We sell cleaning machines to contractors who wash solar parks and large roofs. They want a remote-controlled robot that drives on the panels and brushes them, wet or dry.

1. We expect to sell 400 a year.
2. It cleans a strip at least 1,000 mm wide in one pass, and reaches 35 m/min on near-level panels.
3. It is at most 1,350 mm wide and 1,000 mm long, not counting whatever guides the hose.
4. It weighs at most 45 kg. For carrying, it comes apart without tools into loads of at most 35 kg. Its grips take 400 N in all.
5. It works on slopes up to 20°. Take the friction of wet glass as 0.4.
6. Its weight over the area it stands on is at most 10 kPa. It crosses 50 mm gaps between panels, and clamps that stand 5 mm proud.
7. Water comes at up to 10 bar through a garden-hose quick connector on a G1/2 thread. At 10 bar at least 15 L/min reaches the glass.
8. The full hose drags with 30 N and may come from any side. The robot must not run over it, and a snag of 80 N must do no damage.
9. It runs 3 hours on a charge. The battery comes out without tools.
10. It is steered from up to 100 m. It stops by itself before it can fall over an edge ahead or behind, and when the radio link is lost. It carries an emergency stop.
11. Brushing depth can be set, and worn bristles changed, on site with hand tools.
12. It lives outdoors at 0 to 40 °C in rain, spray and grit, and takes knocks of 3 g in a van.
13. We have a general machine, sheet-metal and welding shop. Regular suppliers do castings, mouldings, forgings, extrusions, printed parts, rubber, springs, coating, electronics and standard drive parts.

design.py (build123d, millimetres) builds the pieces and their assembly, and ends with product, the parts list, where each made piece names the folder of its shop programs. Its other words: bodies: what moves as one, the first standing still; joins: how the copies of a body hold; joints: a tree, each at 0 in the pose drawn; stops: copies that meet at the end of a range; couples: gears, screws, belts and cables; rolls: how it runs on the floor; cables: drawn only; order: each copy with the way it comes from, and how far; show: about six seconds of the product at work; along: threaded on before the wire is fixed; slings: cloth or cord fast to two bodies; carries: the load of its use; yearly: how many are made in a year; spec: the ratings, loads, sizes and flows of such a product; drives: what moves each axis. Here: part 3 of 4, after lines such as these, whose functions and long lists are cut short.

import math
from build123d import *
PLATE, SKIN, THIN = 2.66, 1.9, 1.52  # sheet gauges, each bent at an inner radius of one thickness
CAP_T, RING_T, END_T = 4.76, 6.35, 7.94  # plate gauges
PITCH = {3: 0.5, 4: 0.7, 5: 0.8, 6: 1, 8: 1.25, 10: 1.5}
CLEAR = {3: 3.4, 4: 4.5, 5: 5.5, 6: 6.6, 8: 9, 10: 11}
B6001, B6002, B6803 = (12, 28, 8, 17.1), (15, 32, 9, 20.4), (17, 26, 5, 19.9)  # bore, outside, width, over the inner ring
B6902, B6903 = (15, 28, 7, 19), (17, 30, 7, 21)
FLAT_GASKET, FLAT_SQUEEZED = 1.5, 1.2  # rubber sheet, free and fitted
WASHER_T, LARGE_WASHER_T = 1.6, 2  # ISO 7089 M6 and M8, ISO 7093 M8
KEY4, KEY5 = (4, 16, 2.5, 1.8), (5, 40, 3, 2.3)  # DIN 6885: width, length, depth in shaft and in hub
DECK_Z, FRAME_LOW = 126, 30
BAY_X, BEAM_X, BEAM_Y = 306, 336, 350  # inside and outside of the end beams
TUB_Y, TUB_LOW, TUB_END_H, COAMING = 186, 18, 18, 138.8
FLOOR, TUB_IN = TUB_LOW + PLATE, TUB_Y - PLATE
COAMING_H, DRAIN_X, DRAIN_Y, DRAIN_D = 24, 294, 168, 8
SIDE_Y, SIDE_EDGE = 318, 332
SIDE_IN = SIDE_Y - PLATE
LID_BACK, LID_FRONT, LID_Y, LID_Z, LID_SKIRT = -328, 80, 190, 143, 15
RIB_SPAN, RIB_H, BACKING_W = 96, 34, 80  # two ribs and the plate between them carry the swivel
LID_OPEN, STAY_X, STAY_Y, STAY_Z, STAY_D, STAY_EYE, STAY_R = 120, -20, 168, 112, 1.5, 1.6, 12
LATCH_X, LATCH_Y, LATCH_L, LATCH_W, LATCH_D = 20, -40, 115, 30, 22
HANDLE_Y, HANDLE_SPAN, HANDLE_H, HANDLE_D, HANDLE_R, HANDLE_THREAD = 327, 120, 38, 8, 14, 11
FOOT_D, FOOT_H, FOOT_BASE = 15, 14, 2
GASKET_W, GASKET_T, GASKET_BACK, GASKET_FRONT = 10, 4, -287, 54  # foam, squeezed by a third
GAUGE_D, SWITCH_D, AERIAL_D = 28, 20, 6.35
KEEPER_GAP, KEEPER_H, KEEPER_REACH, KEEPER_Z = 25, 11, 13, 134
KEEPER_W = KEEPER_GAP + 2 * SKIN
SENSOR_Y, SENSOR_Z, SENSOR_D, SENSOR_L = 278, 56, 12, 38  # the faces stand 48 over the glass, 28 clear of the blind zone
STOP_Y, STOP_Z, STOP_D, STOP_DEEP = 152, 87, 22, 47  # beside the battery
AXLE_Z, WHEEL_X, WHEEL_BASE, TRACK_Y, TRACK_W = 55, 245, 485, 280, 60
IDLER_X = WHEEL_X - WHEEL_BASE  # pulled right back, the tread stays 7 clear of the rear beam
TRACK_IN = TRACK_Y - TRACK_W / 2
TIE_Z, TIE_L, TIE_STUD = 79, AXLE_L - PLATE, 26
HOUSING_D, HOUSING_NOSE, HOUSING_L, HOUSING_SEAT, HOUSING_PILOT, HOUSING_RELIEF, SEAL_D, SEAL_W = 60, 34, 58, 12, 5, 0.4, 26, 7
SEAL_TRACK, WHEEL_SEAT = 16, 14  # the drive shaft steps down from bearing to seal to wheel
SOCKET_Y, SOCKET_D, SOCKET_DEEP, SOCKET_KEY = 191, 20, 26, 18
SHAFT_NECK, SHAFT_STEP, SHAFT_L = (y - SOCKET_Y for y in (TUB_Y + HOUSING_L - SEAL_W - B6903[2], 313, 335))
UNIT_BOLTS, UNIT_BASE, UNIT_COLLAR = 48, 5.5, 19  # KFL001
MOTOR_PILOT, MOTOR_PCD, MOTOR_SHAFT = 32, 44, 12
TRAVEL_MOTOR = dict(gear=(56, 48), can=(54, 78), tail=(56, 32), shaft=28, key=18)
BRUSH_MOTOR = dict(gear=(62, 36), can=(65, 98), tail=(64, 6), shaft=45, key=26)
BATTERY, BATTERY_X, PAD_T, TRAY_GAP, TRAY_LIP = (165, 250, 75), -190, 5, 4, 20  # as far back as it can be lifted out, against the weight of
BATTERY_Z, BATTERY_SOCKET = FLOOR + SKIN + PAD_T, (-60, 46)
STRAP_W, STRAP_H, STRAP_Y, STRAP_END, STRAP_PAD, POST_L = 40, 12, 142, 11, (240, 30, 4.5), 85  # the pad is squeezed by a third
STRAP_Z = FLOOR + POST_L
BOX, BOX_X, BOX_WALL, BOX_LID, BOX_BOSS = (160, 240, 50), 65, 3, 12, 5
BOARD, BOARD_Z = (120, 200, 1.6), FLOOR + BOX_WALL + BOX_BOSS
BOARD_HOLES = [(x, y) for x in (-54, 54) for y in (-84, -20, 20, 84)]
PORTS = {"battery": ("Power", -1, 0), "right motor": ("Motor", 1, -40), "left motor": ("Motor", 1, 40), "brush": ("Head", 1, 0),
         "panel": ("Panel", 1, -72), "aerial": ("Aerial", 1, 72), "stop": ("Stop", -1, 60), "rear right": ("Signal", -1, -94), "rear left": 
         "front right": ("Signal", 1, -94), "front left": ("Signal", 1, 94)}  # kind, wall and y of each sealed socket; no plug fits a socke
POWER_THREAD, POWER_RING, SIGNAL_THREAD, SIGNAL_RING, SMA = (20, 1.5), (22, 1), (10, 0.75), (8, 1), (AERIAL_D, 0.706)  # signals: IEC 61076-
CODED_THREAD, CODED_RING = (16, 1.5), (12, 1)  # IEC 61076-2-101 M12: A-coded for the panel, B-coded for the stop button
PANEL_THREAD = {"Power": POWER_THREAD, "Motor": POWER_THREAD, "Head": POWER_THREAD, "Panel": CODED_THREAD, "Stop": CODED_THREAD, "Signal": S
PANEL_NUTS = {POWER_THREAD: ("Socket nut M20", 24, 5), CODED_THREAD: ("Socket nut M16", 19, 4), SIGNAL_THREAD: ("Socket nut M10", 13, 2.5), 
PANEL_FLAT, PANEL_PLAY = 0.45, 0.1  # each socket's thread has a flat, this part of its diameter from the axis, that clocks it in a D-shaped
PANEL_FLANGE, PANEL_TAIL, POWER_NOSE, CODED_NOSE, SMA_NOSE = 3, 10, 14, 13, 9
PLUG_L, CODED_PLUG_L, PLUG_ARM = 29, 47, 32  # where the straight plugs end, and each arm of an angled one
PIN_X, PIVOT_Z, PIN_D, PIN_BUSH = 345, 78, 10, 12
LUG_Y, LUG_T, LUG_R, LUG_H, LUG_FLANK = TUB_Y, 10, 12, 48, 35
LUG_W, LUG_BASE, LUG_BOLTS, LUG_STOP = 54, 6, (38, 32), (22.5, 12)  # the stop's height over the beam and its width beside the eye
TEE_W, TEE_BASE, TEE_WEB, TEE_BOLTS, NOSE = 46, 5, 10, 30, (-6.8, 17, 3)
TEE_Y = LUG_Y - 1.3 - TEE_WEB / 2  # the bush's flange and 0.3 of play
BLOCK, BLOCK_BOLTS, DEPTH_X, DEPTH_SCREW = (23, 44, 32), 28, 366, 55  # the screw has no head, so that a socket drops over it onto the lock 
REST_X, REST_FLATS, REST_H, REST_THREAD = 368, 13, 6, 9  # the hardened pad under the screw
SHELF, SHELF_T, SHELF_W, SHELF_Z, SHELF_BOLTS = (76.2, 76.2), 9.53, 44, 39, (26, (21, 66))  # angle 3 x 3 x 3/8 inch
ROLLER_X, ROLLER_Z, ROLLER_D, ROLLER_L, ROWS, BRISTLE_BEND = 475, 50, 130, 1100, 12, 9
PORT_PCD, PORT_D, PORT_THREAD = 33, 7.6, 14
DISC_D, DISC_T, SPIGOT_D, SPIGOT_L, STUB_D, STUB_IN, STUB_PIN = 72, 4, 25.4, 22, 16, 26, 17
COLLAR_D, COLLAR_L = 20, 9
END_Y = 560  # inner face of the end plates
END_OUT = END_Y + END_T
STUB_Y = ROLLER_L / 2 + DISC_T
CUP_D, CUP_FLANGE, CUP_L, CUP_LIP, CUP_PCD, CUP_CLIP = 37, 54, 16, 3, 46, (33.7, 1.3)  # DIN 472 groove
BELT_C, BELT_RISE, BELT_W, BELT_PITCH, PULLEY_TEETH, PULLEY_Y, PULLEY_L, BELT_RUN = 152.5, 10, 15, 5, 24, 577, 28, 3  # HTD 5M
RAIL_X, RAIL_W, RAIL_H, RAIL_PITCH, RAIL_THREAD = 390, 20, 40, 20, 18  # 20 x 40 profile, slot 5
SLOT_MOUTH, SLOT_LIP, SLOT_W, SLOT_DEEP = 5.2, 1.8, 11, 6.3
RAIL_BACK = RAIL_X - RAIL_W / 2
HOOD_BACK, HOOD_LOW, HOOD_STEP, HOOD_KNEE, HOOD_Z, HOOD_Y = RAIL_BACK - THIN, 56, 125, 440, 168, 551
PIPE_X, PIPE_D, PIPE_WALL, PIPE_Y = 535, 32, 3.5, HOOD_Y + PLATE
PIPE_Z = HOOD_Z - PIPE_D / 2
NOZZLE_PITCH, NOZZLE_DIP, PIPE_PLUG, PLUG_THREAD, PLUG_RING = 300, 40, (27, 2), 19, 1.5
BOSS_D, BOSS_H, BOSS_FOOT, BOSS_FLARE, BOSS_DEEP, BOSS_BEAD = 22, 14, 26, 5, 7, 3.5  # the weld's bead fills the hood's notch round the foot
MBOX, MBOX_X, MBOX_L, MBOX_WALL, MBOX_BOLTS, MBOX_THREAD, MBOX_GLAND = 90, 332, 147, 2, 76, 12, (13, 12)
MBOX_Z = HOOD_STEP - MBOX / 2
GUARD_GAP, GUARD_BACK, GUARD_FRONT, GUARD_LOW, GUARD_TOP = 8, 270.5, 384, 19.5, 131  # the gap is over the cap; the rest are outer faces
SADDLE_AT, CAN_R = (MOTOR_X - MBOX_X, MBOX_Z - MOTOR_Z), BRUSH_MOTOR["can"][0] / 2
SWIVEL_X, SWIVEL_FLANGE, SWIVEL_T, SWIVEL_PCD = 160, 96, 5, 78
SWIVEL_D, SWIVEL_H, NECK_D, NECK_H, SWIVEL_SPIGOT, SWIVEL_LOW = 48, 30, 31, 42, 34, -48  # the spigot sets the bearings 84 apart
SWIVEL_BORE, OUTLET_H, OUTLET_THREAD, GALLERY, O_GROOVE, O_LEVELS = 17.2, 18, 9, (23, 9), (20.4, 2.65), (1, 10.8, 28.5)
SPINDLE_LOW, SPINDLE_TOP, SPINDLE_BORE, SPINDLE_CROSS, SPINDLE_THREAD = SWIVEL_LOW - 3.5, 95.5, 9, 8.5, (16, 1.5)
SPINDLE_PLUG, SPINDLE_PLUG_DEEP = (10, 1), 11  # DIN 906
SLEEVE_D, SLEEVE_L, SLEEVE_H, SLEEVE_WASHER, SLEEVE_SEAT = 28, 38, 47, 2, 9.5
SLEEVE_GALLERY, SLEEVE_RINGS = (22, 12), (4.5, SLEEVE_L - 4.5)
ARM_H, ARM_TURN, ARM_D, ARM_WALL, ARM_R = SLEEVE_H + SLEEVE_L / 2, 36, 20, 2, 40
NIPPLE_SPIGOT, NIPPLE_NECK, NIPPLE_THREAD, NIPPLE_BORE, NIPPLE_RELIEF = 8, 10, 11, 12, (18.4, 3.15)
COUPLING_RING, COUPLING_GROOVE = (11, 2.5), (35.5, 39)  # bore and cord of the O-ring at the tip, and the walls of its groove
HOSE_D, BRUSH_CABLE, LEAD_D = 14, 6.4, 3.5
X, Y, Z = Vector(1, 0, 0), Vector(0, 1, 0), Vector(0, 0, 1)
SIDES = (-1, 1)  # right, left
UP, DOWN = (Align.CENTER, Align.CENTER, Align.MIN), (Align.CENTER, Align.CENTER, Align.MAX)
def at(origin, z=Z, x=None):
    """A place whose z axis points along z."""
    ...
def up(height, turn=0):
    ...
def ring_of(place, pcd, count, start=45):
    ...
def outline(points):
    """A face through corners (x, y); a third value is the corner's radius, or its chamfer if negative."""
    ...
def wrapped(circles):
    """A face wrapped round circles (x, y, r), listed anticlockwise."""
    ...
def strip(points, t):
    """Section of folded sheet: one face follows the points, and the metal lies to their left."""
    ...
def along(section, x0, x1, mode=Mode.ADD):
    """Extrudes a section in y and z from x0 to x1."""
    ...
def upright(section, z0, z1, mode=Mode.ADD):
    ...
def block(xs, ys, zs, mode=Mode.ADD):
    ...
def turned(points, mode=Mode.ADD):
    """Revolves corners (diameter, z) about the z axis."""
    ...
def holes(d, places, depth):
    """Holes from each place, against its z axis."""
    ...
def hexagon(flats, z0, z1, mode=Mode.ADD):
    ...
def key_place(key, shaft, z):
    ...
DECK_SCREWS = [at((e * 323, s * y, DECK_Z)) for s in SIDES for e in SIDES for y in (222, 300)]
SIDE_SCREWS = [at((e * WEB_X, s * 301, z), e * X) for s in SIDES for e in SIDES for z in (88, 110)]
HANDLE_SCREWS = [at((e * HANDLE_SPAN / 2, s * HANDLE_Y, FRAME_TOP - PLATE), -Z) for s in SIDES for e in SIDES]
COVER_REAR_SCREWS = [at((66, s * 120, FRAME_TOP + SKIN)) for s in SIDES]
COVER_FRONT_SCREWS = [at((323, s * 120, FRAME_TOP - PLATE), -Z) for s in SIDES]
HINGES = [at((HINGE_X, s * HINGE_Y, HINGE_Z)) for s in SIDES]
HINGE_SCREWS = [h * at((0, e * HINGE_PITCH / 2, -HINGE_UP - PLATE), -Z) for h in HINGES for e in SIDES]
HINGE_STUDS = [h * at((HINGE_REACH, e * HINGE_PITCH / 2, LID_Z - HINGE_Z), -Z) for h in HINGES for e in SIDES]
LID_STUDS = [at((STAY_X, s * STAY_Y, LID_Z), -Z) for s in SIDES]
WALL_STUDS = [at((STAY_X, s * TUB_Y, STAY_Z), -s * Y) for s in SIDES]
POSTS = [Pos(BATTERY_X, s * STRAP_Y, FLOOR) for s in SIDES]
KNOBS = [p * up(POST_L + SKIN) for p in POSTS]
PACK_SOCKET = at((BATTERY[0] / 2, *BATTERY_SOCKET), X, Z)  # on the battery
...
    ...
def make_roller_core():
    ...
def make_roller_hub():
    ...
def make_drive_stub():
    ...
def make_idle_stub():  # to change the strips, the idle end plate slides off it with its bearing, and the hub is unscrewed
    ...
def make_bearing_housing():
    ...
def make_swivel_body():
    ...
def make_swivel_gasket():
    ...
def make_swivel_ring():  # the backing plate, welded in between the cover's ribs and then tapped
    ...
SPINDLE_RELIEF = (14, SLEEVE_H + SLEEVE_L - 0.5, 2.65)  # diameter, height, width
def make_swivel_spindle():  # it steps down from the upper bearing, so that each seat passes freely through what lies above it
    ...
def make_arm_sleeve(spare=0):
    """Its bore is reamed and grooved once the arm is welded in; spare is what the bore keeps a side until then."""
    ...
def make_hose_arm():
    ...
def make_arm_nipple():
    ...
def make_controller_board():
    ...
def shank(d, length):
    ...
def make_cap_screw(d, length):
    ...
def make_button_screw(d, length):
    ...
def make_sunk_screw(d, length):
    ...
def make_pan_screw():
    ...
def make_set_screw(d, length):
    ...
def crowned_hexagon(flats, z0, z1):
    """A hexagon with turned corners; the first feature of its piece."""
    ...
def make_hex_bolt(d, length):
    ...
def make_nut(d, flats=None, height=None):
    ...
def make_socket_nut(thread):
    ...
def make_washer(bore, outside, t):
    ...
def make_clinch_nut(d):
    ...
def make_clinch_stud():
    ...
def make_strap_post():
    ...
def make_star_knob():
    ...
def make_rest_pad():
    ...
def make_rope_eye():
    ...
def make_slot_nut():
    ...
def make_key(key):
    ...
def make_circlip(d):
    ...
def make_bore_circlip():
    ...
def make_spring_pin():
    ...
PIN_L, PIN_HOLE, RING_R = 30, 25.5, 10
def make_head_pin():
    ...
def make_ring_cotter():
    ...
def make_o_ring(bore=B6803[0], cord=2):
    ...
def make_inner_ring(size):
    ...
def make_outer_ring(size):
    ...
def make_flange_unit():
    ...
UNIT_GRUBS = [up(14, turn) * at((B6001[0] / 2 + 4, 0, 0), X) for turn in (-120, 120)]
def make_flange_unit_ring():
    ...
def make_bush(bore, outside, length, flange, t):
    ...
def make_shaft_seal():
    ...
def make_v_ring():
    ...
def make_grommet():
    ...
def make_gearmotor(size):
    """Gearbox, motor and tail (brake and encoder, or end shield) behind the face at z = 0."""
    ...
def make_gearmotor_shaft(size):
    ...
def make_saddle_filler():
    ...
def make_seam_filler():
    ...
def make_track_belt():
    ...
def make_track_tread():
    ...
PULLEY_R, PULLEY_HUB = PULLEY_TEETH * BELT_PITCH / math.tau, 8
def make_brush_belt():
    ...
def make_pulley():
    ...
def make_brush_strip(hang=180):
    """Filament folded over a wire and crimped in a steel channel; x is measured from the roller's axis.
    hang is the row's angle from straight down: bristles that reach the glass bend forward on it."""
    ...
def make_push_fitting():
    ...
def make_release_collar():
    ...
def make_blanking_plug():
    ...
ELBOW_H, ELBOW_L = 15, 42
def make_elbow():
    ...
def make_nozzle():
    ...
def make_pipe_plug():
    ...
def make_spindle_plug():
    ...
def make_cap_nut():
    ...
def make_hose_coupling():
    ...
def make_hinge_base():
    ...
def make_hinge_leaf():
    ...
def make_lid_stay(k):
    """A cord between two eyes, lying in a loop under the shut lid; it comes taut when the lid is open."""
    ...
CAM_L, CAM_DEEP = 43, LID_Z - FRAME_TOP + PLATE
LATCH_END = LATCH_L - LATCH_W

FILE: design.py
def make_latch_body():
    with BuildPart() as body:
        extrude(wrapped([(0, 0, LATCH_W / 2), (0, LATCH_END, LATCH_W / 2)]), amount=3)
        chamfer(body.faces().sort_by(Axis.Z)[-1].edges(), 1.2)
        Cylinder(LATCH_D / 2, CAM_DEEP - 0.2, align=DOWN)
        holes(10.1, [up(3)], CAM_DEEP + 3)
    return body.part


def make_latch_lever():
    with BuildPart() as lever:
        upright(wrapped([(0, 0, 9), (0, LATCH_END - 2, 7)]), 3.1, 6.5)
        chamfer(lever.faces().sort_by(Axis.Z)[-1].edges(), 1.2)
        turned([(0, -CAM_DEEP), (10, -CAM_DEEP), (10, 4), (0, 4)])
        block((-3.5, 3.5), (-3.5, 3.5), (-CAM_DEEP - 3, -CAM_DEEP))
        holes(4, [at((0, 0, -CAM_DEEP - 3), -Z)], 10)
    return lever.part


def make_latch_cam():
    with BuildPart() as cam:
        upright(wrapped([(0, 0, 10), (CAM_L - 8, 0, 8)]), -CAM_DEEP - 3, -CAM_DEEP)
        turned([(2 * CAM_L - 12, -CAM_DEEP), (2 * CAM_L + 2, -CAM_DEEP), (2 * CAM_L + 2, -CAM_DEEP - 2.1)], Mode.SUBTRACT)  # the ramp draws the lid down
        block((-3.5, 3.5), (-3.5, 3.5), (-CAM_DEEP - 3, -CAM_DEEP), Mode.SUBTRACT)
    return cam.part


# ================================================================ bought: electrics
def make_battery():
    top = BATTERY[2]
    with BuildPart() as pack:
        Box(*BATTERY, align=UP)
        fillet(pack.edges().filter_by(Axis.Z), 5)
        add(PACK_SOCKET * make_power_socket())
        with Locations(*[(BATTERY[0] / 2 - 18, s * 100, top) for s in SIDES]):  # screw caps of the charging socket and of the fuse
            Cylinder(12, 14, align=UP)
        for e in SIDES:  # lifting loops
            along(strip([(55, top), (35, top + 22), (-35, top + 22), (-55, top)], 1.5), *sorted((e * 30, e * 55)))
    return pack.part


def box_shell(z0, z1, floor):
    """Walls and corner posts of the control box, with a floor at the height given."""
    x, y = BOX[0] / 2, BOX[1] / 2
    corners = lambda inset, r: outline([(BOX_X + e * (x - inset), s * (y - inset), r) for e, s in ((-1, -1), (1, -1), (1, 1), (-1, 1))])
    upright(corners(0, 6) - corners(BOX_WALL, 3), z0, z1)
    upright(corners(0, 6), floor, floor + BOX_WALL)
    with Locations(*[(p.position.X, p.position.Y, z0) for p in BOX_LID_SCREWS]):
        Cylinder(5, z1 - z0, align=UP)


def d_shape(d, play=0):
    """Section of a socket's thread, or with play of its hole; the flat looks along x."""
    with BuildSketch() as section:
        Circle(d / 2 + play)
        with Locations((PANEL_FLAT * d + play, 0)):
            Rectangle(d, d, align=(Align.MIN, Align.CENTER), mode=Mode.SUBTRACT)
    return section.sketch

def make_control_box():
    with BuildPart() as box:
        box_shell(FLOOR, FLOOR + BOX[2], FLOOR)
        block((BOX_X - 70, BOX_X + 70), (-BOX[1] / 2 - 20, BOX[1] / 2 + 20), (FLOOR, FLOOR + BOX_WALL))
        with Locations(*[(BOX_X + x, y, FLOOR) for x, y in BOARD_HOLES]):
            Cylinder(3.5, BOARD_Z - FLOOR, align=UP)
        holes(3, BOARD_SCREWS, BOARD[2] + 6)
        holes(4, BOX_LID_SCREWS, BOX_LID + 10)
        holes(CLEAR[5], BOX_SCREWS, BOX_WALL)
        for name, (kind, _, _) in PORTS.items():
            extrude(BOX_SOCKETS[name] * d_shape(PANEL_THREAD[kind][0], PANEL_PLAY), amount=-BOX_WALL, mode=Mode.SUBTRACT)
    return box.part


def make_control_box_lid():
    top = FLOOR + BOX[2] + BOX_LID
    with BuildPart() as lid:
        box_shell(top - BOX_LID, top, top - BOX_WALL)
        holes(CLEAR[4], BOX_LID_SCREWS, BOX_LID)
    return lid.part


def panel_socket(thread, flats, d, nose):
    with BuildPart() as socket:
        hexagon(flats, 0, PANEL_FLANGE)
        upright(d_shape(thread[0]), -PANEL_TAIL, 0)
        turned([(0, 0), (d, 0), (d, nose, -0.5), (0, nose)])
    return socket.part


def make_power_socket():
    return panel_socket(POWER_THREAD, 24, POWER_RING[0], POWER_NOSE)


def make_aerial_socket():
    return panel_socket(SMA, 11, SMA[0], SMA_NOSE)


def make_signal_socket():
    with BuildPart() as socket:
        add(panel_socket(SIGNAL_THREAD, 13, SIGNAL_THREAD[0], PANEL_FLANGE))
        holes(SIGNAL_RING[0], [up(PANEL_FLANGE)], 7)
    return socket.part


def make_coded_socket():
    with BuildPart() as socket:
        add(panel_socket(CODED_THREAD, 19, 15, CODED_NOSE))
        holes(CODED_RING[0], [up(CODED_NOSE)], 9)
    return socket.part


def make_coded_plug():
    with BuildPart() as plug:
        turned([(0, CODED_NOSE - 8), (CODED_RING[0], CODED_NOSE - 8, -0.6), (CODED_RING[0], CODED_NOSE), (15, CODED_NOSE), (15, CODED_PLUG_L - 10), (8, CODED_PLUG_L), (0, CODED_PLUG_L)])
    return plug.part


def make_power_plug():
    with BuildPart() as plug:
        turned([(POWER_RING[0], 5), (27, 5, -1), (27, 19, -1), (21, 19), (21, PLUG_ARM + 11, 5), (0, PLUG_ARM + 11), (0, POWER_NOSE), (POWER_RING[0], POWER_NOSE)])
        with Locations(at((0, 0, PLUG_ARM), X)):
            Cylinder(8, PLUG_ARM, align=UP)
    return plug.part


def make_signal_plug():
    with BuildPart() as plug:
        turned([*shank(SIGNAL_RING[0], 3.5), (SIGNAL_RING[0], PANEL_FLANGE), (10, PANEL_FLANGE), (10, PLUG_L - 8), (6, PLUG_L), (0, PLUG_L)])
    return plug.part


def make_aerial_plug():
    with BuildPart() as plug:
        crowned_hexagon(8, 4, 12)
        turned([(0, 12), (5, 12), (5, PLUG_L), (0, PLUG_L)])
        holes(SMA[0], [up(SMA_NOSE)], SMA_NOSE)
    return plug.part


def make_gland():
    d, flats, top, bore = 12, 15, 22, 6.6
    with BuildPart() as gland:
        hexagon(flats, 0, 3.5)
        turned([(0, -8), (d, -8), (d, 1), (0.78 * flats, 1), (0.78 * flats, 5.5), (1.12 * flats, 5.5), (1.12 * flats, top - 5), (0.8 * flats, top), (0, top)])
        holes(bore, [up(top)], top + 8)
    return gland.part


def make_edge_sensor():
    with BuildPart() as sensor:
        crowned_hexagon(17, 0, 4)
        turned([(0, -SENSOR_L), (SENSOR_D, -SENSOR_L, -1), (SENSOR_D, 8, -0.5), (0, 8)])
    return sensor.part


def make_stop_body():
    with BuildPart() as body:
        turned([(0, -13), (STOP_D, -13), (STOP_D, 0), (29.5, 0), (29.5, 11, -1), (18.3, 11), (18.3, -1), (0, -1)])
    return body.part


def make_stop_contacts():
    with BuildPart() as contacts:
        block((-19, 19), (-15, 15), (-19, -13))
        block((-19, 19), (-5, 5), (-STOP_DEEP, -19))
    return contacts.part


def make_stop_head():
    with BuildPart() as head:
        turned([(0, 6), (18, 6), (18, 20), (30, 20, 1.5), (30, 39, 9), (0, 39)])
    return head.part


def make_gauge():
    with BuildPart() as gauge:
        turned([(0, -24), (GAUGE_D, -24, -1), (GAUGE_D, 0), (36, 0), (36, 1.2), (31, 3), (27, 3), (27, 2.4), (0, 2.4)])
    return gauge.part


def make_switch():
    with BuildPart() as switch:
        turned([(0, -24), (SWITCH_D, -24, -1), (SWITCH_D, 0), (0, 0)])
        block((-13, 13), (-16, 16), (0, 2))
        along(outline([(-10, 2), (10, 2), (10, 5), (0, 3), (-10, 3)]), -7, 7)
    return switch.part


def make_switch_boot():
    with BuildPart() as boot:
        with BuildSketch():
            RectangleRounded(32, 38, 4)
        extrude(amount=6.5, taper=15)
        block((-13, 13), (-16, 16), (0, 2), Mode.SUBTRACT)
        block((-8, 8), (-11, 11), (0, 5.5), Mode.SUBTRACT)
    return boot.part


def make_aerial():
    with BuildPart() as aerial:
        turned([(0, -11), (AERIAL_D, -11), (AERIAL_D, 0), (11, 0), (11, 12), (9, 13), (9, 26), (0, 26)])
        with Locations(Location((0, 0, 27), (0, 60, 0))):
            Sphere(5)
            Cylinder(4.2, 82, align=UP)
    return aerial.part


def make_brush_socket():
    with BuildPart() as socket:
        turned([(16, 0), (25, 0), (25, 3), (29, 3, -1), (29, 14, -1.5), (21, 14), (19, 24), (12, 28), (BRUSH_CABLE, 28), (BRUSH_CABLE, 10), (16, 10)])
    return socket.part


def make_brush_plug():
    with BuildPart() as plug:
        turned([(BRUSH_CABLE, 10), (16, 10, -0.5), (16, 0), (24, 0), (24, -7, -1), (19, -7), (19, -17), (15, -17), (15, -19), (17, -19), (17, -27, -2.5), (BRUSH_CABLE, -27)])
    return plug.part


# ================================================================ where each copy sits
SEATS = {}


def seat(piece, *places):
    """Notes the places of more copies of a piece, and gives their names."""
    known = SEATS.setdefault(piece, [])
    known += places
    return [f"{piece}-{k + 1}" for k in range(len(known) - len(places), len(known))]


def place_of(copy):
    piece, _, number = copy.rpartition("-")
    return SEATS[piece][int(number) - 1]


def behind(places, grip):
    """The places of nuts on screws that pass through grip."""
    return [p * at((0, 0, -grip), -Z) for p in places]


def bearing(name, *places):
    return seat(f"Bearing {name} inner ring", *places), seat(f"Bearing {name} outer ring", *places)


HERE = Location()
tub, front_beam, rear_beam, member, strap, cover, lid = (seat(n, HERE) for n in ("Tub", "Front beam", "Rear beam", "Cross member", "Battery strap", "Front cover", "Lid"))
lid_rib, gutter = seat("Lid rib", HERE), seat("Rear gutter", HERE)
ribs = seat("Cover rib", *[at((SWIVEL_X + e * RIB_SPAN / 2, 0, 0), e * X, e * Y) for e in SIDES])
tub_ends = seat("Tub end", *[at((e * BAY_X, 0, FLOOR), -e * X, -e * Y) for e in SIDES])
coaming = seat("Front coaming", at((BAY_X, 0, COAMING - COAMING_H / 2), -X))
sensor_shelves, sensor_arms = seat("Sensor shelf", *[at(p.position, Z, -X) for p in SENSORS[:2]]), seat("Sensor arm", *[at(p.position) for p in SENSORS[2:]])
rope_eyes, eye_washers = seat("Rope eye", *ROPE_EYES), seat("Large washer M8", *behind(ROPE_EYES, PLATE))
eye_nuts = seat("Nut M8", *behind(ROPE_EYES, PLATE + LARGE_WASHER_T))
side_plates = seat("Right side plate", HERE) + seat("Left side plate", HERE)
decks = seat("Deck", up(0, 180), HERE)
tray, pad, battery = (seat(n, Pos(BATTERY_X, 0, z)) for n, z in (("Battery tray", FLOOR), ("Battery pad", FLOOR + SKIN), ("Battery", BATTERY_Z)))
strap_pad = seat("Strap pad", Location((BATTERY_X, 0, STRAP_Z - STRAP_PAD[2]), (0, 0, 90)))
handles = seat("Handle", *[Pos(0, s * HANDLE_Y, DECK_Z + FOOT_BASE) for s in SIDES])
feet = seat("Handle foot", *behind(HANDLE_SCREWS, PLATE + THIN))
handle_screws = seat("Cap screw M5x16", *HANDLE_SCREWS)
deck_screws, deck_nuts = seat("Cap screw M5x10", *DECK_SCREWS), seat("Clinch nut M5", *behind(DECK_SCREWS, THIN + PLATE))
side_screws, side_nuts = seat("Cap screw M5x10", *SIDE_SCREWS), seat("Clinch nut M5", *behind(SIDE_SCREWS, 2 * PLATE))
posts, knobs, strap_nuts = seat("Strap post", *POSTS), seat("Star knob", *KNOBS), seat("Clinch nut M5", *behind(POSTS, PLATE))
box_screws, box_nuts = seat("Cap screw M5x10", *BOX_SCREWS), seat("Clinch nut M5", *behind(BOX_SCREWS, BOX_WALL + PLATE))
cover_screws = seat("Cap screw M5x10", *COVER_REAR_SCREWS, *COVER_FRONT_SCREWS)
cover_nuts = seat("Clinch nut M5", *behind(COVER_REAR_SCREWS + COVER_FRONT_SCREWS, SKIN + PLATE))
keeper, keeper_screw = seat("Cable keeper", KEEPER), seat("Cap screw M4x35", KEEPER * KEEPER_SCREW)
keeper_spacer, keeper_nut = (seat(n, *behind([KEEPER * KEEPER_SCREW], grip)) for n, grip in (("Keeper spacer", SKIN), ("Nut M4", KEEPER_W)))
gasket = seat("Lid gasket", Pos((GASKET_BACK + GASKET_FRONT) / 2, 0, LID_Z - THIN - GASKET_T))
hinge_bases, hinge_leaves = seat("Hinge base", *HINGES), seat("Hinge leaf", *HINGES)
hinge_screws, hinge_studs = seat("Cap screw M4x8", *HINGE_SCREWS), seat("Clinch stud M4x8", *HINGE_STUDS)
hinge_nuts = seat("Nut M4", *[p * up(THIN + 2) for p in HINGE_STUDS])
stays = seat("Right lid stay", HERE) + seat("Left lid stay", HERE)
lid_studs, lid_stay_nuts = seat("Clinch stud M4x8", *LID_STUDS), seat("Nut M4", *[p * up(THIN + STAY_EYE) for p in LID_STUDS])
wall_studs, wall_stay_nuts = seat("Clinch stud M4x8", *WALL_STUDS), seat("Nut M4", *[p * up(PLATE + STAY_EYE) for p in WALL_STUDS])
latch, lever, cam = (seat(n, LATCH) for n in ("Latch body", "Latch lever", "Latch cam"))
cam_screw = seat("Cap screw M4x8", *behind([LATCH], CAM_DEEP + 4))
cam_washer = seat("Large washer M4", *behind([LATCH], CAM_DEEP + 3))
latch_nut = seat("Panel nut M22", *behind([LATCH], THIN + SKIN))
lid_screw, lid_nut = seat("Button screw M4x8", LID_SCREW), seat("Nut M4", *behind([LID_SCREW], THIN))

box, box_lid, board = seat("Control box", HERE), seat("Control box lid", HERE), seat("Controller board", Pos(BOX_X, 0, BOARD_Z))
board_screws, box_lid_screws = seat("Pan screw M3x6", *BOARD_SCREWS), seat("Cap screw M4x20", *BOX_LID_SCREWS)
box_sockets, box_plugs = ([c for name, (kind, _, _) in PORTS.items() for c in seat(f"{kind} {part}", BOX_SOCKETS[name])] for part in ("socket", "plug"))
socket_nuts = [c for name, (kind, _, _) in PORTS.items() for c in seat(PANEL_NUTS[PANEL_THREAD[kind]][0], *behind([BOX_SOCKETS[name]], BOX_WALL))]
PACK_PLUG = place_of(battery[0]) * PACK_SOCKET
pack_plug = seat("Power plug", PACK_PLUG)
sensors, sensor_nuts = seat("Edge sensor", *SENSORS), seat("Sensor nut", *behind(SENSORS, PLATE))
grommets, beam_gland, gland_nut = seat("Beam grommet", *CABLE_WAYS), seat("Gland M12", *behind([OUTLET], PLATE)), seat("Gland nut", OUTLET)
stop_body, stop_head, stop_contacts = (seat(f"Stop button {n}", STOP) for n in ("body", "head", "contacts"))
stop_nut = seat("Stop button nut", *behind([STOP], PLATE))
gauge, switch, boot, aerial = seat("Charge gauge", GAUGE), seat("Power switch", SWITCH), seat("Switch boot", SWITCH), seat("Aerial", AERIAL)
panel_nuts = [c for n, p in (("Gauge nut", GAUGE), ("Switch nut", SWITCH), ("Aerial nut", AERIAL)) for c in seat(n, *behind([p], SKIN))]
PLUG_WAY = Vector(0, math.cos(math.radians(30)), math.sin(math.radians(30)))
PLUG = at((356, -72, 153), PLUG_WAY)
socket, plug = seat("Brush socket", PLUG), seat("Brush plug", PLUG)

on_drive = lambda y, outward=1: [on_axle(WHEEL_X, AXLE_Z, y, s, outward) for s in SIDES]
motors, motor_shafts = seat("Travel gearmotor", *on_drive(TUB_IN)), seat("Travel motor shaft", *on_drive(TUB_IN))
motor_keys = seat("Key 4x4x16", *[p * key_place(KEY4, MOTOR_SHAFT, TRAVEL_MOTOR["key"]) for p in on_drive(TUB_IN)])
housings, motor_screws = seat("Axle housing", *on_drive(TUB_Y)), seat("Cap screw M5x25", *MOTOR_SCREWS)
drive_inners, drive_outers = bearing(6903, *on_drive(SOCKET_Y + SHAFT_NECK))
seals, shafts = seat("Shaft seal", *on_drive(TUB_Y + HOUSING_L, -1)), seat("Drive shaft", *on_drive(SOCKET_Y))
drive_wheels = seat("Drive wheel", *on_drive(TRACK_IN))
wheel_keys = seat("Key 5x5x40", *[p * key_place(KEY5, WHEEL_SEAT, 0) for p in on_drive(TRACK_Y)])
inner_clips, outer_clips = seat("Circlip 14", *on_drive(TRACK_IN - 1)), seat("Circlip 14", *on_drive(TRACK_IN + TRACK_W))
units, unit_rings = seat("Flange bearing", *on_drive(SIDE_Y)), seat("Flange bearing ring", *on_drive(SIDE_Y))
grubs = seat("Set screw M4x4", *[p * g for p in on_drive(SIDE_Y) for g in UNIT_GRUBS])
unit_screws, unit_nuts = seat("Hex bolt M6x12", *UNIT_SCREWS), seat("Clinch nut M6", *behind(UNIT_SCREWS, UNIT_BASE + PLATE))
FREE_WHEELS = {f"{side} {name}": (x, z, s) for s, side in zip(SIDES, ("right", "left"))
               for name, (x, z) in zip(("idler", "rear roller", "middle roller", "front roller"), [(IDLER_X, AXLE_Z)] + ROAD_AXLES)}
on_free = lambda y: [on_axle(x, z, y, s) for x, z, s in FREE_WHEELS.values()]
axles = [c for name, p in zip(FREE_WHEELS, on_free(TUB_Y)) for c in seat("Idler axle" if "idler" in name else "Wheel axle", p)]
free_wheels = [c for name, p in zip(FREE_WHEELS, on_free(TRACK_IN)) for c in seat("Idler wheel" if "idler" in name else "Road roller", p)]
near_inners, near_outers = bearing(6001, *on_free(TRACK_IN))
far_inners, far_outers = bearing(6001, *on_free(TRACK_IN + TRACK_W - B6001[2]))
axle_clips = seat("Circlip 12", *on_free(TRACK_IN + TRACK_W))
ties, axle_screws = seat("Tie axle", *[on_axle(0, TIE_Z, TUB_Y, s) for s in SIDES]), seat("Hex bolt M8x20", *AXLE_SCREWS)
tie_washers = seat("Large washer M10", *[on_axle(0, TIE_Z, SIDE_Y, s) for s in SIDES])
tie_nuts = seat("Nut M10", *[on_axle(0, TIE_Z, SIDE_Y + 2.5, s) for s in SIDES])
carriers = seat("Roller carrier", at((0, PLATE - SIDE_IN, 0), -Y), at((0, SIDE_IN, 0), -Y))
inner_tensioners, tensioners = seat("Inner tensioner", *INNER_TENSIONERS), seat("Tensioner", *TENSIONERS)
inner_washers, outer_washers = (seat("Large washer M8", *behind(places, PLATE)) for places in (INNER_TENSIONERS, TENSIONERS))
inner_screws = seat("Hex bolt M8x25", *[p * up(PLATE) for p in INNER_TENSIONERS])
idler_washers, idler_screws = seat("Washer M8", *[p * up(PLATE) for p in TENSIONERS]), seat("Hex bolt M8x25", *[p * up(PLATE + WASHER_T) for p in TENSIONERS])
lock_washers, lock_screws = seat("Washer M6", *LOCK_SCREWS), seat("Hex bolt M6x10", *[p * up(WASHER_T) for p in LOCK_SCREWS])
lock_nuts = seat("Clinch nut M6", *behind(LOCK_SCREWS, 2 * PLATE))
jack_screws = seat("Hex bolt M6x40", *JACK_SCREWS[:2]) + seat("Cap screw M6x25", *JACK_SCREWS[2:])
jack_nuts = seat("Nut M6", *behind(JACK_SCREWS[2:], PLATE))  # the two jack screws inside the tub are locked by a nylon patch
track_belts, treads = (seat(n, *[at((IDLER_X, s * TRACK_Y, AXLE_Z), -Y) for s in SIDES]) for n in ("Track belt", "Track tread"))

body_lugs, lug_screws, lug_nuts = seat("Body lug", *BODY_LUGS), seat("Cap screw M6x16", *LUG_SCREWS), seat("Clinch nut M6", *behind(LUG_SCREWS, LUG_BASE + PLATE))
shelf, shelf_screws, shelf_nuts = seat("Depth shelf", DEPTH_SHELF), seat("Cap screw M5x16", *SHELF_SCREWS), seat("Clinch nut M5", *behind(SHELF_SCREWS, SHELF_T + PLATE))
on_pin = lambda y, outward=1: [on_axle(PIN_X, PIVOT_Z, y, s, outward) for s in SIDES]
pins, pin_washers = seat("Head pin", *on_pin(LUG_Y + LUG_T)), seat("Washer M10", *on_pin(TEE_Y - TEE_WEB / 2, -1))
pin_rings = seat("Pin ring", *on_pin(LUG_Y + LUG_T - PIN_HOLE))
head_lugs, lug_bushes = seat("Head lug", *[Pos(PIN_X, s * TEE_Y, PIVOT_Z) for s in SIDES]), seat("Lug bush", *on_pin(TEE_Y + TEE_WEB / 2))
tee_screws, block_screws = seat("Cap screw M5x12", *TEE_SCREWS), seat("Cap screw M5x30", *BLOCK_SCREWS)
hood_washers, hood_screws = seat("Washer M5", *HOOD_SCREWS), seat("Button screw M5x8", *[p * up(1) for p in HOOD_SCREWS])
slot_nuts = seat("Slot nut", *[at((RAIL_BACK + SLOT_LIP, p.position.Y, p.position.Z), -X) for p in TEE_SCREWS + BLOCK_SCREWS + HOOD_SCREWS])
depth_block = seat("Depth block", Pos(HOOD_BACK, 0, PIVOT_Z))
rest_pad = seat("Rest pad", DEPTH_SHELF * REST)
depth_screw, depth_nut = seat("Set screw M8x55", Pos(DEPTH_X, 0, SHELF_Z + SHELF_T + REST_H + DEPTH_SCREW)), seat("Nut M8", Pos(DEPTH_X, 0, PIVOT_Z + BLOCK[2] / 2))

rail, hood, drive_plate, idle_plate = seat("Head beam", at((RAIL_X, 0, PIVOT_Z), -Y)), seat("Hood", HERE), seat("Drive end plate", HERE), seat("Idle end plate", HERE)
rail_screws = seat("Cap screw M5x20", *RAIL_SCREWS)
cheeks = seat("Hood cheek", at((0, -HOOD_Y, 0), -Y), at((0, PIPE_Y, 0), -Y))
PIPE = Pos(PIPE_X, 0, PIPE_Z)
pipe, boss = seat("Spray pipe", PIPE), seat("Inlet boss", Pos(PIPE_X, 0, HOOD_Z))
plug_rings, pipe_plugs = seat("Plug ring", *[PIPE * p for p in pipe_ends()]), seat("Pipe plug", *[PIPE * p * up(PLUG_RING) for p in pipe_ends()])
nozzles = seat("Nozzle", *[PIPE * p for p in NOZZLES])
ELBOW = Pos(PIPE_X, 0, HOOD_Z + BOSS_H)
elbow, elbow_collar = seat("Elbow", ELBOW), seat("Elbow collar", ELBOW * at((-ELBOW_L, 0, ELBOW_H), -X))
cups, cup_screws = seat("Bearing housing", *[on_belt(0, END_Y, s) for s in SIDES]), seat("Cap screw M4x16", *CUP_SCREWS)
roller_inners, roller_outers = bearing(6002, *[on_belt(0, END_Y + CUP_LIP, s) for s in SIDES])
cup_clips = seat("Bore circlip 32", *[on_belt(0, END_Y + CUP_LIP + B6002[2], s) for s in SIDES])
ROLLER_TURN = 90 + 180 / PULLEY_TEETH  # the rows stand this far from the belt's line
on_roller = lambda y, s: on_belt(0, y, s) * up(0, -s * ROLLER_TURN)
core = seat("Roller core", on_roller(0, -1))
HANG = ROLLER_TURN - 90 - BELT_RISE  # of the lowest row, from straight down
BENT_ROWS = {-1: "Rear bent brush strip", 0: "Middle bent brush strip", 1: "Front bent brush strip"}
hang_of = lambda k: HANG + 360 * k / ROWS
strips = [c for k in range(-1, ROWS - 1) for c in seat(BENT_ROWS.get(k, "Brush strip"), on_roller(0, -1) * up(0, 360 * k / ROWS))]
roller_hubs = seat("Roller hub", *[on_roller(ROLLER_L / 2, s) for s in SIDES])
core_screws = seat("Sunk screw M4x16", *[p for s in SIDES for p in ring_of(on_roller(STUB_Y, s), PORT_PCD, 4)])
stubs = seat("Drive stub", on_roller(STUB_Y, -1)) + seat("Idle stub", on_roller(STUB_Y, 1))
stub_pins = seat("Spring pin", *[on_roller(STUB_Y - STUB_PIN, s) * at((0, 0, 0), X) for s in SIDES])
v_rings = seat("V-ring", *[on_roller(STUB_Y, s) for s in SIDES])
stub_clip = seat("Circlip 15", on_roller(STUB_Y + COLLAR_L + B6002[2], -1))
brush_motor, brush_shaft = seat("Brush gearmotor", on_belt(BELT_C, END_Y)), seat("Brush motor shaft", on_belt(BELT_C, END_Y) * up(0, 90))
brush_washers, brush_screws = seat("Washer M5", *BRUSH_MOTOR_SCREWS), seat("Hex bolt M5x16", *[p * up(1) for p in BRUSH_MOTOR_SCREWS])
PULLEYS = [on_roller(PULLEY_Y, -1), on_belt(BELT_C, PULLEY_Y) * up(0, 90)]
pulleys, belt = seat("Pulley", *PULLEYS), seat("Brush belt", on_belt(0, PULLEY_Y + (PULLEY_HUB + PULLEY_L) / 2))
pulley_keys = seat("Key 4x4x16", *[p * key_place(KEY4, MOTOR_SHAFT, END_Y + BRUSH_MOTOR["key"] - PULLEY_Y) for p in PULLEYS])
set_screws = seat("Set screw M5x5", *[p * at((MOTOR_SHAFT / 2 - KEY4[2] + KEY4[0] + 5, 0, PULLEY_HUB / 2), X) for p in PULLEYS])
case_gasket, case = seat("Case gasket", on_belt(0, END_OUT)), seat("Belt case", on_belt(0, END_OUT + FLAT_SQUEEZED))
case_screws = seat("Cap screw M4x50", *CASE_SCREWS)
MBOX_START = at((MBOX_X, -END_Y, MBOX_Z), Y)
MBOX_END = MBOX_START * up(MBOX_L + FLAT_SQUEEZED)
motor_box, box_cap = seat("Motor box", MBOX_START), seat("Motor box cap", MBOX_END)
box_gasket, seam_filler = seat("Motor box gasket", MBOX_END * up(-FLAT_GASKET)), seat("Seam filler", HERE)
saddle_fillers = seat("Saddle filler", *[MBOX_START * Pos(SADDLE_AT) * up(BRUSH_MOTOR["gear"][1] + BRUSH_MOTOR["can"][1] / 2, turn) for turn in (0, 180)])
motor_box_screws, cap_screws = seat("Cap screw M5x16", *MBOX_SCREWS), seat("Cap screw M5x25", *GUARD_SCREWS)
box_guard, guard_spacers = seat("Motor box guard", HERE), seat("Guard spacer", *[p * up(-THIN - GUARD_GAP) for p in GUARD_SCREWS])
MOTOR_GLAND = MBOX_END * Pos(MBOX_GLAND[0], -MBOX_GLAND[1], CAP_T)
motor_gland = seat("Gland M12", MOTOR_GLAND)

swivel, swivel_gasket, swivel_ring = seat("Swivel body", SWIVEL), seat("Swivel gasket", SWIVEL_SEAT), seat("Swivel ring", SWIVEL_SEAT * up(-SKIN))
swivel_screws = seat("Button screw M5x16", *[SWIVEL * p for p in SWIVEL_SCREWS])
low_inner, low_outer = bearing(6902, SWIVEL * up(SWIVEL_LOW))
top_inner, top_outer = bearing(6803, SWIVEL * up(NECK_H - B6803[2]))
swivel_inners, swivel_outers = low_inner + top_inner, low_outer + top_outer
o_rings = seat("O-ring", *[SWIVEL * up(z) for z in O_LEVELS])
fittings, collars = seat("Push fitting", *[SWIVEL * p for p in OUTLETS]), seat("Fitting collar", *[SWIVEL * p * up(14) for p in OUTLETS])
blank = seat("Blanking plug", SWIVEL * OUTLETS[0] * up(18.5))
ARM = SWIVEL * up(0, ARM_TURN)
spindle, spindle_clip = seat("Swivel spindle", ARM), seat("Circlip 15", ARM * up(SWIVEL_LOW - 1))
sleeve, arm, cap_nut = seat("Arm sleeve", ARM * up(SLEEVE_H)), seat("Hose arm", ARM * up(ARM_H)), seat("Cap nut", ARM * up(SLEEVE_H + SLEEVE_L + SLEEVE_WASHER))

sleeve_rings, spindle_plug = seat("O-ring", *[ARM * up(SLEEVE_H + z) for z in SLEEVE_RINGS]), seat("Spindle plug", ARM * up(SPINDLE_TOP))
sleeve_washers = seat("Sleeve washer", ARM * up(SLEEVE_H - SLEEVE_WASHER), ARM * up(SLEEVE_H + SLEEVE_L))
ARM_END = ARM * up(ARM_H) * arm_path()[2]
nipple, coupling = seat("Arm nipple", ARM_END), seat("Hose coupling", ARM_END * up(NIPPLE_NECK))
coupling_ring = seat("Coupling O-ring", ARM_END * up(NIPPLE_NECK + sum(COUPLING_GROOVE) / 2))


def copies(piece, shape):
    return [place * shape for place in SEATS[piece]]


if __name__ == "__main__":
    assembly = Compound(children=[
        *copies("Tub", make_tub()),  # Tub
        *copies("Tub end", make_tub_end()),  # Tub end
        *copies("Front coaming", make_front_coaming()),  # Front coaming
        *copies("Rear gutter", make_rear_gutter()),  # Rear gutter
        *copies("Front beam", make_front_beam()),  # Front beam
        *copies("Rear beam", make_rear_beam()),  # Rear beam
        *copies("Sensor shelf", make_sensor_shelf()),  # Sensor shelf
        *copies("Sensor arm", make_sensor_arm()),  # Sensor arm
        *copies("Rope eye", make_rope_eye()),  # Rope eye
        *copies("Cross member", make_cross_member()),  # Cross member
        *copies("Battery strap", make_battery_strap()),  # Battery strap
        *copies("Front cover", make_front_cover()),  # Front cover
        *copies("Cover rib", make_cover_rib()),  # Cover rib
        *copies("Cable keeper", make_cable_keeper()),  # Cable keeper
        *copies("Lid", make_lid()),  # Lid
        *copies("Lid rib", make_lid_rib()),  # Lid rib
        *copies("Right side plate", make_right_side_plate()),  # Right side plate
        *copies("Left side plate", make_left_side_plate()),  # Left side plate
        *copies("Deck", make_deck()),  # Deck
        *copies("Battery tray", make_battery_tray()),  # Battery tray
        *copies("Battery pad", make_battery_pad()),  # Battery pad
        *copies("Strap pad", make_strap_pad()),  # Strap pad
        *copies("Strap post", make_strap_post()),  # Strap post
        *copies("Star knob", make_star_knob()),  # Star knob
        *copies("Battery", make_battery()),  # Battery
        *copies("Handle", make_handle()),  # Handle
        *copies("Handle foot", make_handle_foot()),  # Handle foot
        *copies("Lid gasket", make_lid_gasket()),  # Lid gasket
        *copies("Hinge base", make_hinge_base()),  # Hinge base
        *copies("Hinge leaf", make_hinge_leaf()),  # Hinge leaf
        *copies("Right lid stay", make_lid_stay(0)),  # Right lid stay
        *copies("Left lid stay", make_lid_stay(1)),  # Left lid stay
        *copies("Latch body", make_latch_body()),  # Latch body
        *copies("Latch lever", make_latch_lever()),  # Latch lever
        *copies("Latch cam", make_latch_cam()),  # Latch cam
        *copies("Control box", make_control_box()),  # Control box
        *copies("Control box lid", make_control_box_lid()),  # Control box lid
        *copies("Controller board", make_controller_board()),  # Controller board
        *copies("Power socket", make_power_socket()),  # Power socket
        *copies("Power plug", make_power_plug()),  # Power plug
        *copies("Motor socket", make_power_socket()),  # Motor socket
        *copies("Motor plug", make_power_plug()),  # Motor plug
        *copies("Head socket", make_power_socket()),  # Head socket
        *copies("Head plug", make_power_plug()),  # Head plug
        *copies("Panel socket", make_coded_socket()),  # Panel socket
        *copies("Panel plug", make_coded_plug()),  # Panel plug
        *copies("Stop socket", make_coded_socket()),  # Stop socket
        *copies("Stop plug", make_coded_plug()),  # Stop plug
        *copies("Signal socket", make_signal_socket()),  # Signal socket
        *copies("Signal plug", make_signal_plug()),  # Signal plug
        *copies("Aerial socket", make_aerial_socket()),  # Aerial socket
        *copies("Aerial plug", make_aerial_plug()),  # Aerial plug
        *copies("Gland M12", make_gland()),  # Gland M12
        *copies("Edge sensor", make_edge_sensor()),  # Edge sensor
        *copies("Beam grommet", make_grommet()),  # Beam grommet
        *copies("Stop button body", make_stop_body()),  # Stop button body
        *copies("Stop button head", make_stop_head()),  # Stop button head
        *copies("Stop button nut", make_washer(STOP_D, 29, 6)),  # Stop button nut
        *copies("Stop button contacts", make_stop_contacts()),  # Stop button contacts
        *copies("Charge gauge", make_gauge()),  # Charge gauge
        *copies("Power switch", make_switch()),  # Power switch
        *copies("Switch boot", make_switch_boot()),  # Switch boot
        *copies("Aerial", make_aerial()),  # Aerial
        *copies("Brush socket", make_brush_socket()),  # Brush socket
        *copies("Brush plug", make_brush_plug()),  # Brush plug
        *copies("Travel gearmotor", make_gearmotor(TRAVEL_MOTOR)),  # Travel gearmotor
        *copies("Travel motor shaft", make_gearmotor_shaft(TRAVEL_MOTOR)),  # Travel motor shaft
        *copies("Axle housing", make_axle_housing()),  # Axle housing
        *copies("Bearing 6002 inner ring", make_inner_ring(B6002)),  # Bearing 6002 inner ring
        *copies("Bearing 6002 outer ring", make_outer_ring(B6002)),  # Bearing 6002 outer ring
        *copies("Bearing 6903 inner ring", make_inner_ring(B6903)),  # Bearing 6903 inner ring
        *copies("Bearing 6903 outer ring", make_outer_ring(B6903)),  # Bearing 6903 outer ring
        *copies("Shaft seal", make_shaft_seal()),  # Shaft seal
        *copies("Drive shaft", make_drive_shaft()),  # Drive shaft
        *copies("Drive wheel", make_drive_wheel()),  # Drive wheel
        *copies("Flange bearing", make_flange_unit()),  # Flange bearing
        *copies("Flange bearing ring", make_flange_unit_ring()),  # Flange bearing ring
        *copies("Wheel axle", make_wheel_axle()),  # Wheel axle
        *copies("Idler axle", make_idler_axle()),  # Idler axle
        *copies("Idler wheel", make_idler_wheel()),  # Idler wheel
        *copies("Road roller", make_road_roller()),  # Road roller
        *copies("Bearing 6001 inner ring", make_inner_ring(B6001)),  # Bearing 6001 inner ring
        *copies("Bearing 6001 outer ring", make_outer_ring(B6001)),  # Bearing 6001 outer ring
        *copies("Tie axle", make_tie_axle()),  # Tie axle
        *copies("Roller carrier", make_roller_carrier()),  # Roller carrier
        *copies("Tensioner", make_tensioner()),  # Tensioner
        *copies("Inner tensioner", make_inner_tensioner()),  # Inner tensioner
        *copies("Track belt", make_track_belt()),  # Track belt
        *copies("Track tread", make_track_tread()),  # Track tread
        *copies("Body lug", make_body_lug()),  # Body lug
        *copies("Depth shelf", make_depth_shelf()),  # Depth shelf
        *copies("Rest pad", make_rest_pad()),  # Rest pad
        *copies("Head pin", make_head_pin()),  # Head pin
        *copies("Pin ring", make_ring_cotter()),  # Pin ring
        *copies("Head lug", make_head_lug()),  # Head lug
        *copies("Lug bush", make_bush(PIN_D, PIN_BUSH, 10, 18, 1)),  # Lug bush
        *copies("Depth block", make_depth_block()),  # Depth block
        *copies("Head beam", make_head_beam()),  # Head beam
        *copies("Hood", make_hood()),  # Hood
        *copies("Drive end plate", make_drive_end_plate()),  # Drive end plate
        *copies("Idle end plate", make_idle_end_plate()),  # Idle end plate
        *copies("Hood cheek", make_hood_cheek()),  # Hood cheek
        *copies("Spray pipe", make_spray_pipe()),  # Spray pipe
        *copies("Inlet boss", make_inlet_boss()),  # Inlet boss
        *copies("Plug ring", make_washer(PIPE_PLUG[0] + 0.3, PIPE_D, PLUG_RING)),  # Plug ring
        *copies("Pipe plug", make_pipe_plug()),  # Pipe plug
        *copies("Nozzle", make_nozzle()),  # Nozzle
        *copies("Elbow", make_elbow()),  # Elbow
        *copies("Elbow collar", make_release_collar()),  # Elbow collar
        *copies("Bearing housing", make_bearing_housing()),  # Bearing housing
        *copies("Roller core", make_roller_core()),  # Roller core
        *copies("Brush strip", make_brush_strip()),  # Brush strip
        *copies("Rear bent brush strip", make_brush_strip(hang_of(-1))),  # Rear bent brush strip
        *copies("Middle bent brush strip", make_brush_strip(hang_of(0))),  # Middle bent brush strip
        *copies("Front bent brush strip", make_brush_strip(hang_of(1))),  # Front bent brush strip
        *copies("Roller hub", make_roller_hub()),  # Roller hub
        *copies("Drive stub", make_drive_stub()),  # Drive stub
        *copies("Idle stub", make_idle_stub()),  # Idle stub
        *copies("Spring pin", make_spring_pin()),  # Spring pin
        *copies("V-ring", make_v_ring()),  # V-ring
        *copies("Brush gearmotor", make_gearmotor(BRUSH_MOTOR)),  # Brush gearmotor
        *copies("Brush motor shaft", make_gearmotor_shaft(BRUSH_MOTOR)),  # Brush motor shaft
        *copies("Pulley", make_pulley()),  # Pulley
        *copies("Brush belt", make_brush_belt()),  # Brush belt
        *copies("Case gasket", make_case_gasket()),  # Case gasket
        *copies("Belt case", make_belt_case()),  # Belt case
        *copies("Motor box", make_motor_box()),  # Motor box
        *copies("Motor box gasket", make_motor_box_gasket()),  # Motor box gasket
        *copies("Motor box cap", make_motor_box_cap()),  # Motor box cap
        *copies("Motor box guard", make_motor_box_guard()),  # Motor box guard
        *copies("Guard spacer", make_washer(5.3, 10, GUARD_GAP)),  # Guard spacer
        *copies("Saddle filler", make_saddle_filler()),  # Saddle filler
        *copies("Seam filler", make_seam_filler()),  # Seam filler
        *copies("Swivel body", make_swivel_body()),  # Swivel body
        *copies("Swivel ring", make_swivel_ring()),  # Swivel ring
        *copies("Swivel gasket", make_swivel_gasket()),  # Swivel gasket
        *copies("Bearing 6902 inner ring", make_inner_ring(B6902)),  # Bearing 6902 inner ring
        *copies("Bearing 6902 outer ring", make_outer_ring(B6902)),  # Bearing 6902 outer ring
        *copies("Bearing 6803 inner ring", make_inner_ring(B6803)),  # Bearing 6803 inner ring
        *copies("Bearing 6803 outer ring", make_outer_ring(B6803)),  # Bearing 6803 outer ring
        *copies("O-ring", make_o_ring()),  # O-ring
        *copies("Push fitting", make_push_fitting()),  # Push fitting
        *copies("Fitting collar", make_release_collar()),  # Fitting collar
        *copies("Blanking plug", make_blanking_plug()),  # Blanking plug
        *copies("Swivel spindle", make_swivel_spindle()),  # Swivel spindle
        *copies("Spindle plug", make_spindle_plug()),  # Spindle plug
        *copies("Arm sleeve", make_arm_sleeve()),  # Arm sleeve
        *copies("Hose arm", make_hose_arm()),  # Hose arm
        *copies("Arm nipple", make_arm_nipple()),  # Arm nipple
        *copies("Hose coupling", make_hose_coupling()),  # Hose coupling
        *copies("Coupling O-ring", make_o_ring(*COUPLING_RING)),  # Coupling O-ring
        *copies("Aerial nut", make_socket_nut(SMA)),  # Aerial nut
        *copies("Bore circlip 32", make_bore_circlip()),  # Bore circlip 32
        *copies("Button screw M4x8", make_button_screw(4, 8)),  # Button screw M4x8
        *copies("Button screw M5x16", make_button_screw(5, 16)),  # Button screw M5x16
        *copies("Button screw M5x8", make_button_screw(5, 8)),  # Button screw M5x8
        *copies("Cap nut", make_cap_nut()),  # Cap nut
        *copies("Cap screw M4x16", make_cap_screw(4, 16)),  # Cap screw M4x16
        *copies("Cap screw M4x20", make_cap_screw(4, 20)),  # Cap screw M4x20
        *copies("Cap screw M4x35", make_cap_screw(4, 35)),  # Cap screw M4x35
        *copies("Cap screw M4x50", make_cap_screw(4, 50)),  # Cap screw M4x50
        *copies("Cap screw M4x8", make_cap_screw(4, 8)),  # Cap screw M4x8
        *copies("Cap screw M5x10", make_cap_screw(5, 10)),  # Cap screw M5x10
        *copies("Cap screw M5x12", make_cap_screw(5, 12)),  # Cap screw M5x12
        *copies("Cap screw M5x16", make_cap_screw(5, 16)),  # Cap screw M5x16
        *copies("Cap screw M5x20", make_cap_screw(5, 20)),  # Cap screw M5x20
        *copies("Cap screw M5x25", make_cap_screw(5, 25)),  # Cap screw M5x25
        *copies("Cap screw M5x30", make_cap_screw(5, 30)),  # Cap screw M5x30
        *copies("Cap screw M6x16", make_cap_screw(6, 16)),  # Cap screw M6x16
        *copies("Cap screw M6x25", make_cap_screw(6, 25)),  # Cap screw M6x25
        *copies("Circlip 12", make_circlip(12)),  # Circlip 12
        *copies("Circlip 14", make_circlip(14)),  # Circlip 14
        *copies("Circlip 15", make_circlip(15)),  # Circlip 15
        *copies("Clinch nut M5", make_clinch_nut(5)),  # Clinch nut M5
        *copies("Clinch nut M6", make_clinch_nut(6)),  # Clinch nut M6
        *copies("Clinch stud M4x8", make_clinch_stud()),  # Clinch stud M4x8
        *copies("Gauge nut", make_nut(GAUGE_D, 34, 6)),  # Gauge nut
        *copies("Gland nut", make_nut(12, 15, 2.8)),  # Gland nut
        *copies("Hex bolt M5x16", make_hex_bolt(5, 16)),  # Hex bolt M5x16
        *copies("Hex bolt M6x10", make_hex_bolt(6, 10)),  # Hex bolt M6x10
        *copies("Hex bolt M6x12", make_hex_bolt(6, 12)),  # Hex bolt M6x12
        *copies("Hex bolt M6x40", make_hex_bolt(6, 40)),  # Hex bolt M6x40
        *copies("Hex bolt M8x20", make_hex_bolt(8, 20)),  # Hex bolt M8x20
        *copies("Hex bolt M8x25", make_hex_bolt(8, 25)),  # Hex bolt M8x25
        *copies("Key 4x4x16", make_key(KEY4)),  # Key 4x4x16
        *copies("Key 5x5x40", make_key(KEY5)),  # Key 5x5x40
        *copies("Large washer M10", make_washer(10.5, 30, 2.5)),  # Large washer M10
        *copies("Large washer M4", make_washer(4.3, 12, 1)),  # Large washer M4
        *copies("Large washer M8", make_washer(8.4, 24, LARGE_WASHER_T)),  # Large washer M8
        *copies("Nut M10", make_nut(10)),  # Nut M10
        *copies("Nut M4", make_nut(4)),  # Nut M4
        *copies("Nut M6", make_nut(6)),  # Nut M6
        *copies("Nut M8", make_nut(8)),  # Nut M8
        *copies("Pan screw M3x6", make_pan_screw()),  # Pan screw M3x6
        *copies("Panel nut M22", make_nut(22, 26, 2.5)),  # Panel nut M22
        *copies("Sensor nut", make_nut(SENSOR_D, 17, 4)),  # Sensor nut
        *copies("Set screw M4x4", make_set_screw(4, 4)),  # Set screw M4x4
        *copies("Set screw M5x5", make_set_screw(5, 5)),  # Set screw M5x5
        *copies("Set screw M8x55", make_set_screw(8, DEPTH_SCREW)),  # Set screw M8x55
        *copies("Sleeve washer", make_washer(17.2, SLEEVE_D, SLEEVE_WASHER)),  # Sleeve washer
        *copies("Keeper spacer", make_washer(4.3, 7, KEEPER_GAP)),  # Keeper spacer
        *copies("Slot nut", make_slot_nut()),  # Slot nut
        *copies("Socket nut M10", make_socket_nut(SIGNAL_THREAD)),  # Socket nut M10
        *copies("Socket nut M16", make_socket_nut(CODED_THREAD)),  # Socket nut M16
        *copies("Socket nut M20", make_socket_nut(POWER_THREAD)),  # Socket nut M20
        *copies("Sunk screw M4x16", make_sunk_screw(4, 16)),  # Sunk screw M4x16
        *copies("Switch nut", make_nut(SWITCH_D, 24, 5)),  # Switch nut
        *copies("Washer M10", make_washer(10.5, 20, 2)),  # Washer M10
        *copies("Washer M5", make_washer(5.3, 10, 1)),  # Washer M5
        *copies("Washer M6", make_washer(6.4, 12, WASHER_T)),  # Washer M6
        *copies("Washer M8", make_washer(8.4, 16, WASHER_T)),  # Washer M8
    ])

# ================================================================ pieces: what is made, what is bought
GREY, YELLOW, BLUE, BLACK = "#c9ced2 paint", "#ffc400 paint", "#0a50dc plastic", "black plastic"
SHEET, BAR, PROFILE, STEEL, FREE_STEEL = "aluminium 5052-H32", "aluminium 6061-T6", "aluminium 6063-T6", "stainless steel 304", "stainless steel 303"
MADE = [
    (SHEET, GREY, ["Tub", "Tub end", "Front coaming", "Rear gutter", "Front beam", "Rear beam", "Sensor shelf", "Sensor arm", "Cross member", "Battery tray", "Left side plate", "Right side plate",
                   "Deck", "Hood", "Hood cheek", "Motor box guard"]),
    (SHEET, YELLOW, ["Lid", "Lid rib", "Front cover", "Cover rib", "Swivel ring", "Cable keeper"]),
    (SHEET, "aluminium", ["Battery strap", "Roller carrier"]),
    (BAR, GREY, ["Drive end plate", "Idle end plate", "Motor box cap", "Belt case", "Spray pipe", "Inlet boss"]),
    (BAR, "aluminium", ["Axle housing", "Body lug", "Head lug", "Depth block", "Depth shelf", "Roller hub", "Bearing housing", "Swivel body", "Drive wheel", "Idler wheel", "Road roller",
                        "Wheel axle", "Idler axle"]),
    (PROFILE, "aluminium", ["Head beam", "Roller core"]),
    (PROFILE, GREY, ["Motor box"]),
    (STEEL, "stainless steel", ["Tensioner", "Inner tensioner", "Arm sleeve", "Hose arm", "Arm nipple", "Handle"]),
    (FREE_STEEL, "stainless steel", ["Handle foot", "Tie axle", "Drive shaft", "Drive stub", "Idle stub", "Swivel spindle"]),
    ("foam", "black rubber", ["Lid gasket", "Battery pad", "Strap pad"]),
    ("rubber EPDM", "black rubber", ["Case gasket", "Motor box gasket", "Swivel gasket"]),
    ("FR4", "green plastic", ["Controller board"]),
]


def numbers(v):
    return [round(c, 4) + 0.0 for c in v]


def threads(size, places, length, male=False, start=0):
    """Threads from each place, against its z axis; size is a coarse metric diameter, or diameter and pitch."""
    d, pitch = size if isinstance(size, tuple) else (size, PITCH[size])
    return [{"male": male, "d": d, "pitch": pitch, "from": numbers((p * up(-start)).position), "to": numbers((p * up(-length)).position)} for p in places]


def unit(name, material, finish, grams=None, *tapped):
    return {"bought": name, "material": material, "finish": finish} | ({"grams": grams} if grams else {}) | ({"threads": sum(tapped, [])} if tapped else {})


def panel_nut(size, flats, height, material="brass", finish="nickel"):
    return unit(f"hex lock nut M{size[0]}x{size[1]}, {flats} across flats, {height} high", material, finish, None, threads(size, [up(height)], height))


PIECES = {name: {"folder": name.lower().replace(" ", "_"), "material": material, "finish": finish} for material, finish, names in MADE for name in names}
PIECES["Swivel spindle"]["threads"] = threads(SPINDLE_THREAD, [up(SPINDLE_TOP)], SPINDLE_TOP - sum(SPINDLE_RELIEF[1:]), True) + threads(SPINDLE_PLUG, [up(SPINDLE_TOP)], SPINDLE_PLUG_DEEP)
PIECES["Depth block"]["threads"] = threads(8, [Pos(DEPTH_X - HOOD_BACK, 0, BLOCK[2] / 2)], BLOCK[2] / 2)
STANDARDS = {"Cap screw": "ISO4762", "Button screw": "ISO7380", "Sunk screw": "ISO10642", "Pan screw": "ISO7045", "Hex bolt": "ISO4017", "Set screw": "ISO4026",
             "Nut": "ISO4032", "Washer": "ISO7089", "Clinch nut": "CLINCH", "Clinch stud": "STUD"}
TRAVEL_UNIT = "DC gear motor 24 V 100 W, planetary 22.5:1, 133 rpm, 5.8 N m, with spring brake and Hall encoder"
BRUSH_UNIT = "DC gear motor 24 V 300 W, planetary 6.5:1, 460 rpm, 4.5 N m, class F, with a 10 k NTC thermistor on its brush plate"

TRACK_UNIT = "endless polyurethane timing belt T10, 60 wide, 1270 long, with centre guide and ribbed rubber cover"
FLANGE_UNIT, HINGE_UNIT = "stainless flange bearing unit KFL001, shaft 12, sealed", "stainless concealed lid hinge, 46 wide"
LATCH_UNIT, STOP_UNIT = "flush lever quarter-turn latch 115 x 30, with sprung detent and cam", "emergency stop button 22 mm, 30 mm head, twist release, 1 NC, IP65"
FITTING_UNIT, ELBOW_UNIT = "brass push-in fitting R3/8 for 14 mm hose, 16 bar", "brass push-in swivel elbow R1/4 for 14 mm hose, 16 bar"
SWITCH_UNIT = "rocker switch 20 mm, 36 V 6 A, with clear sealing boot"
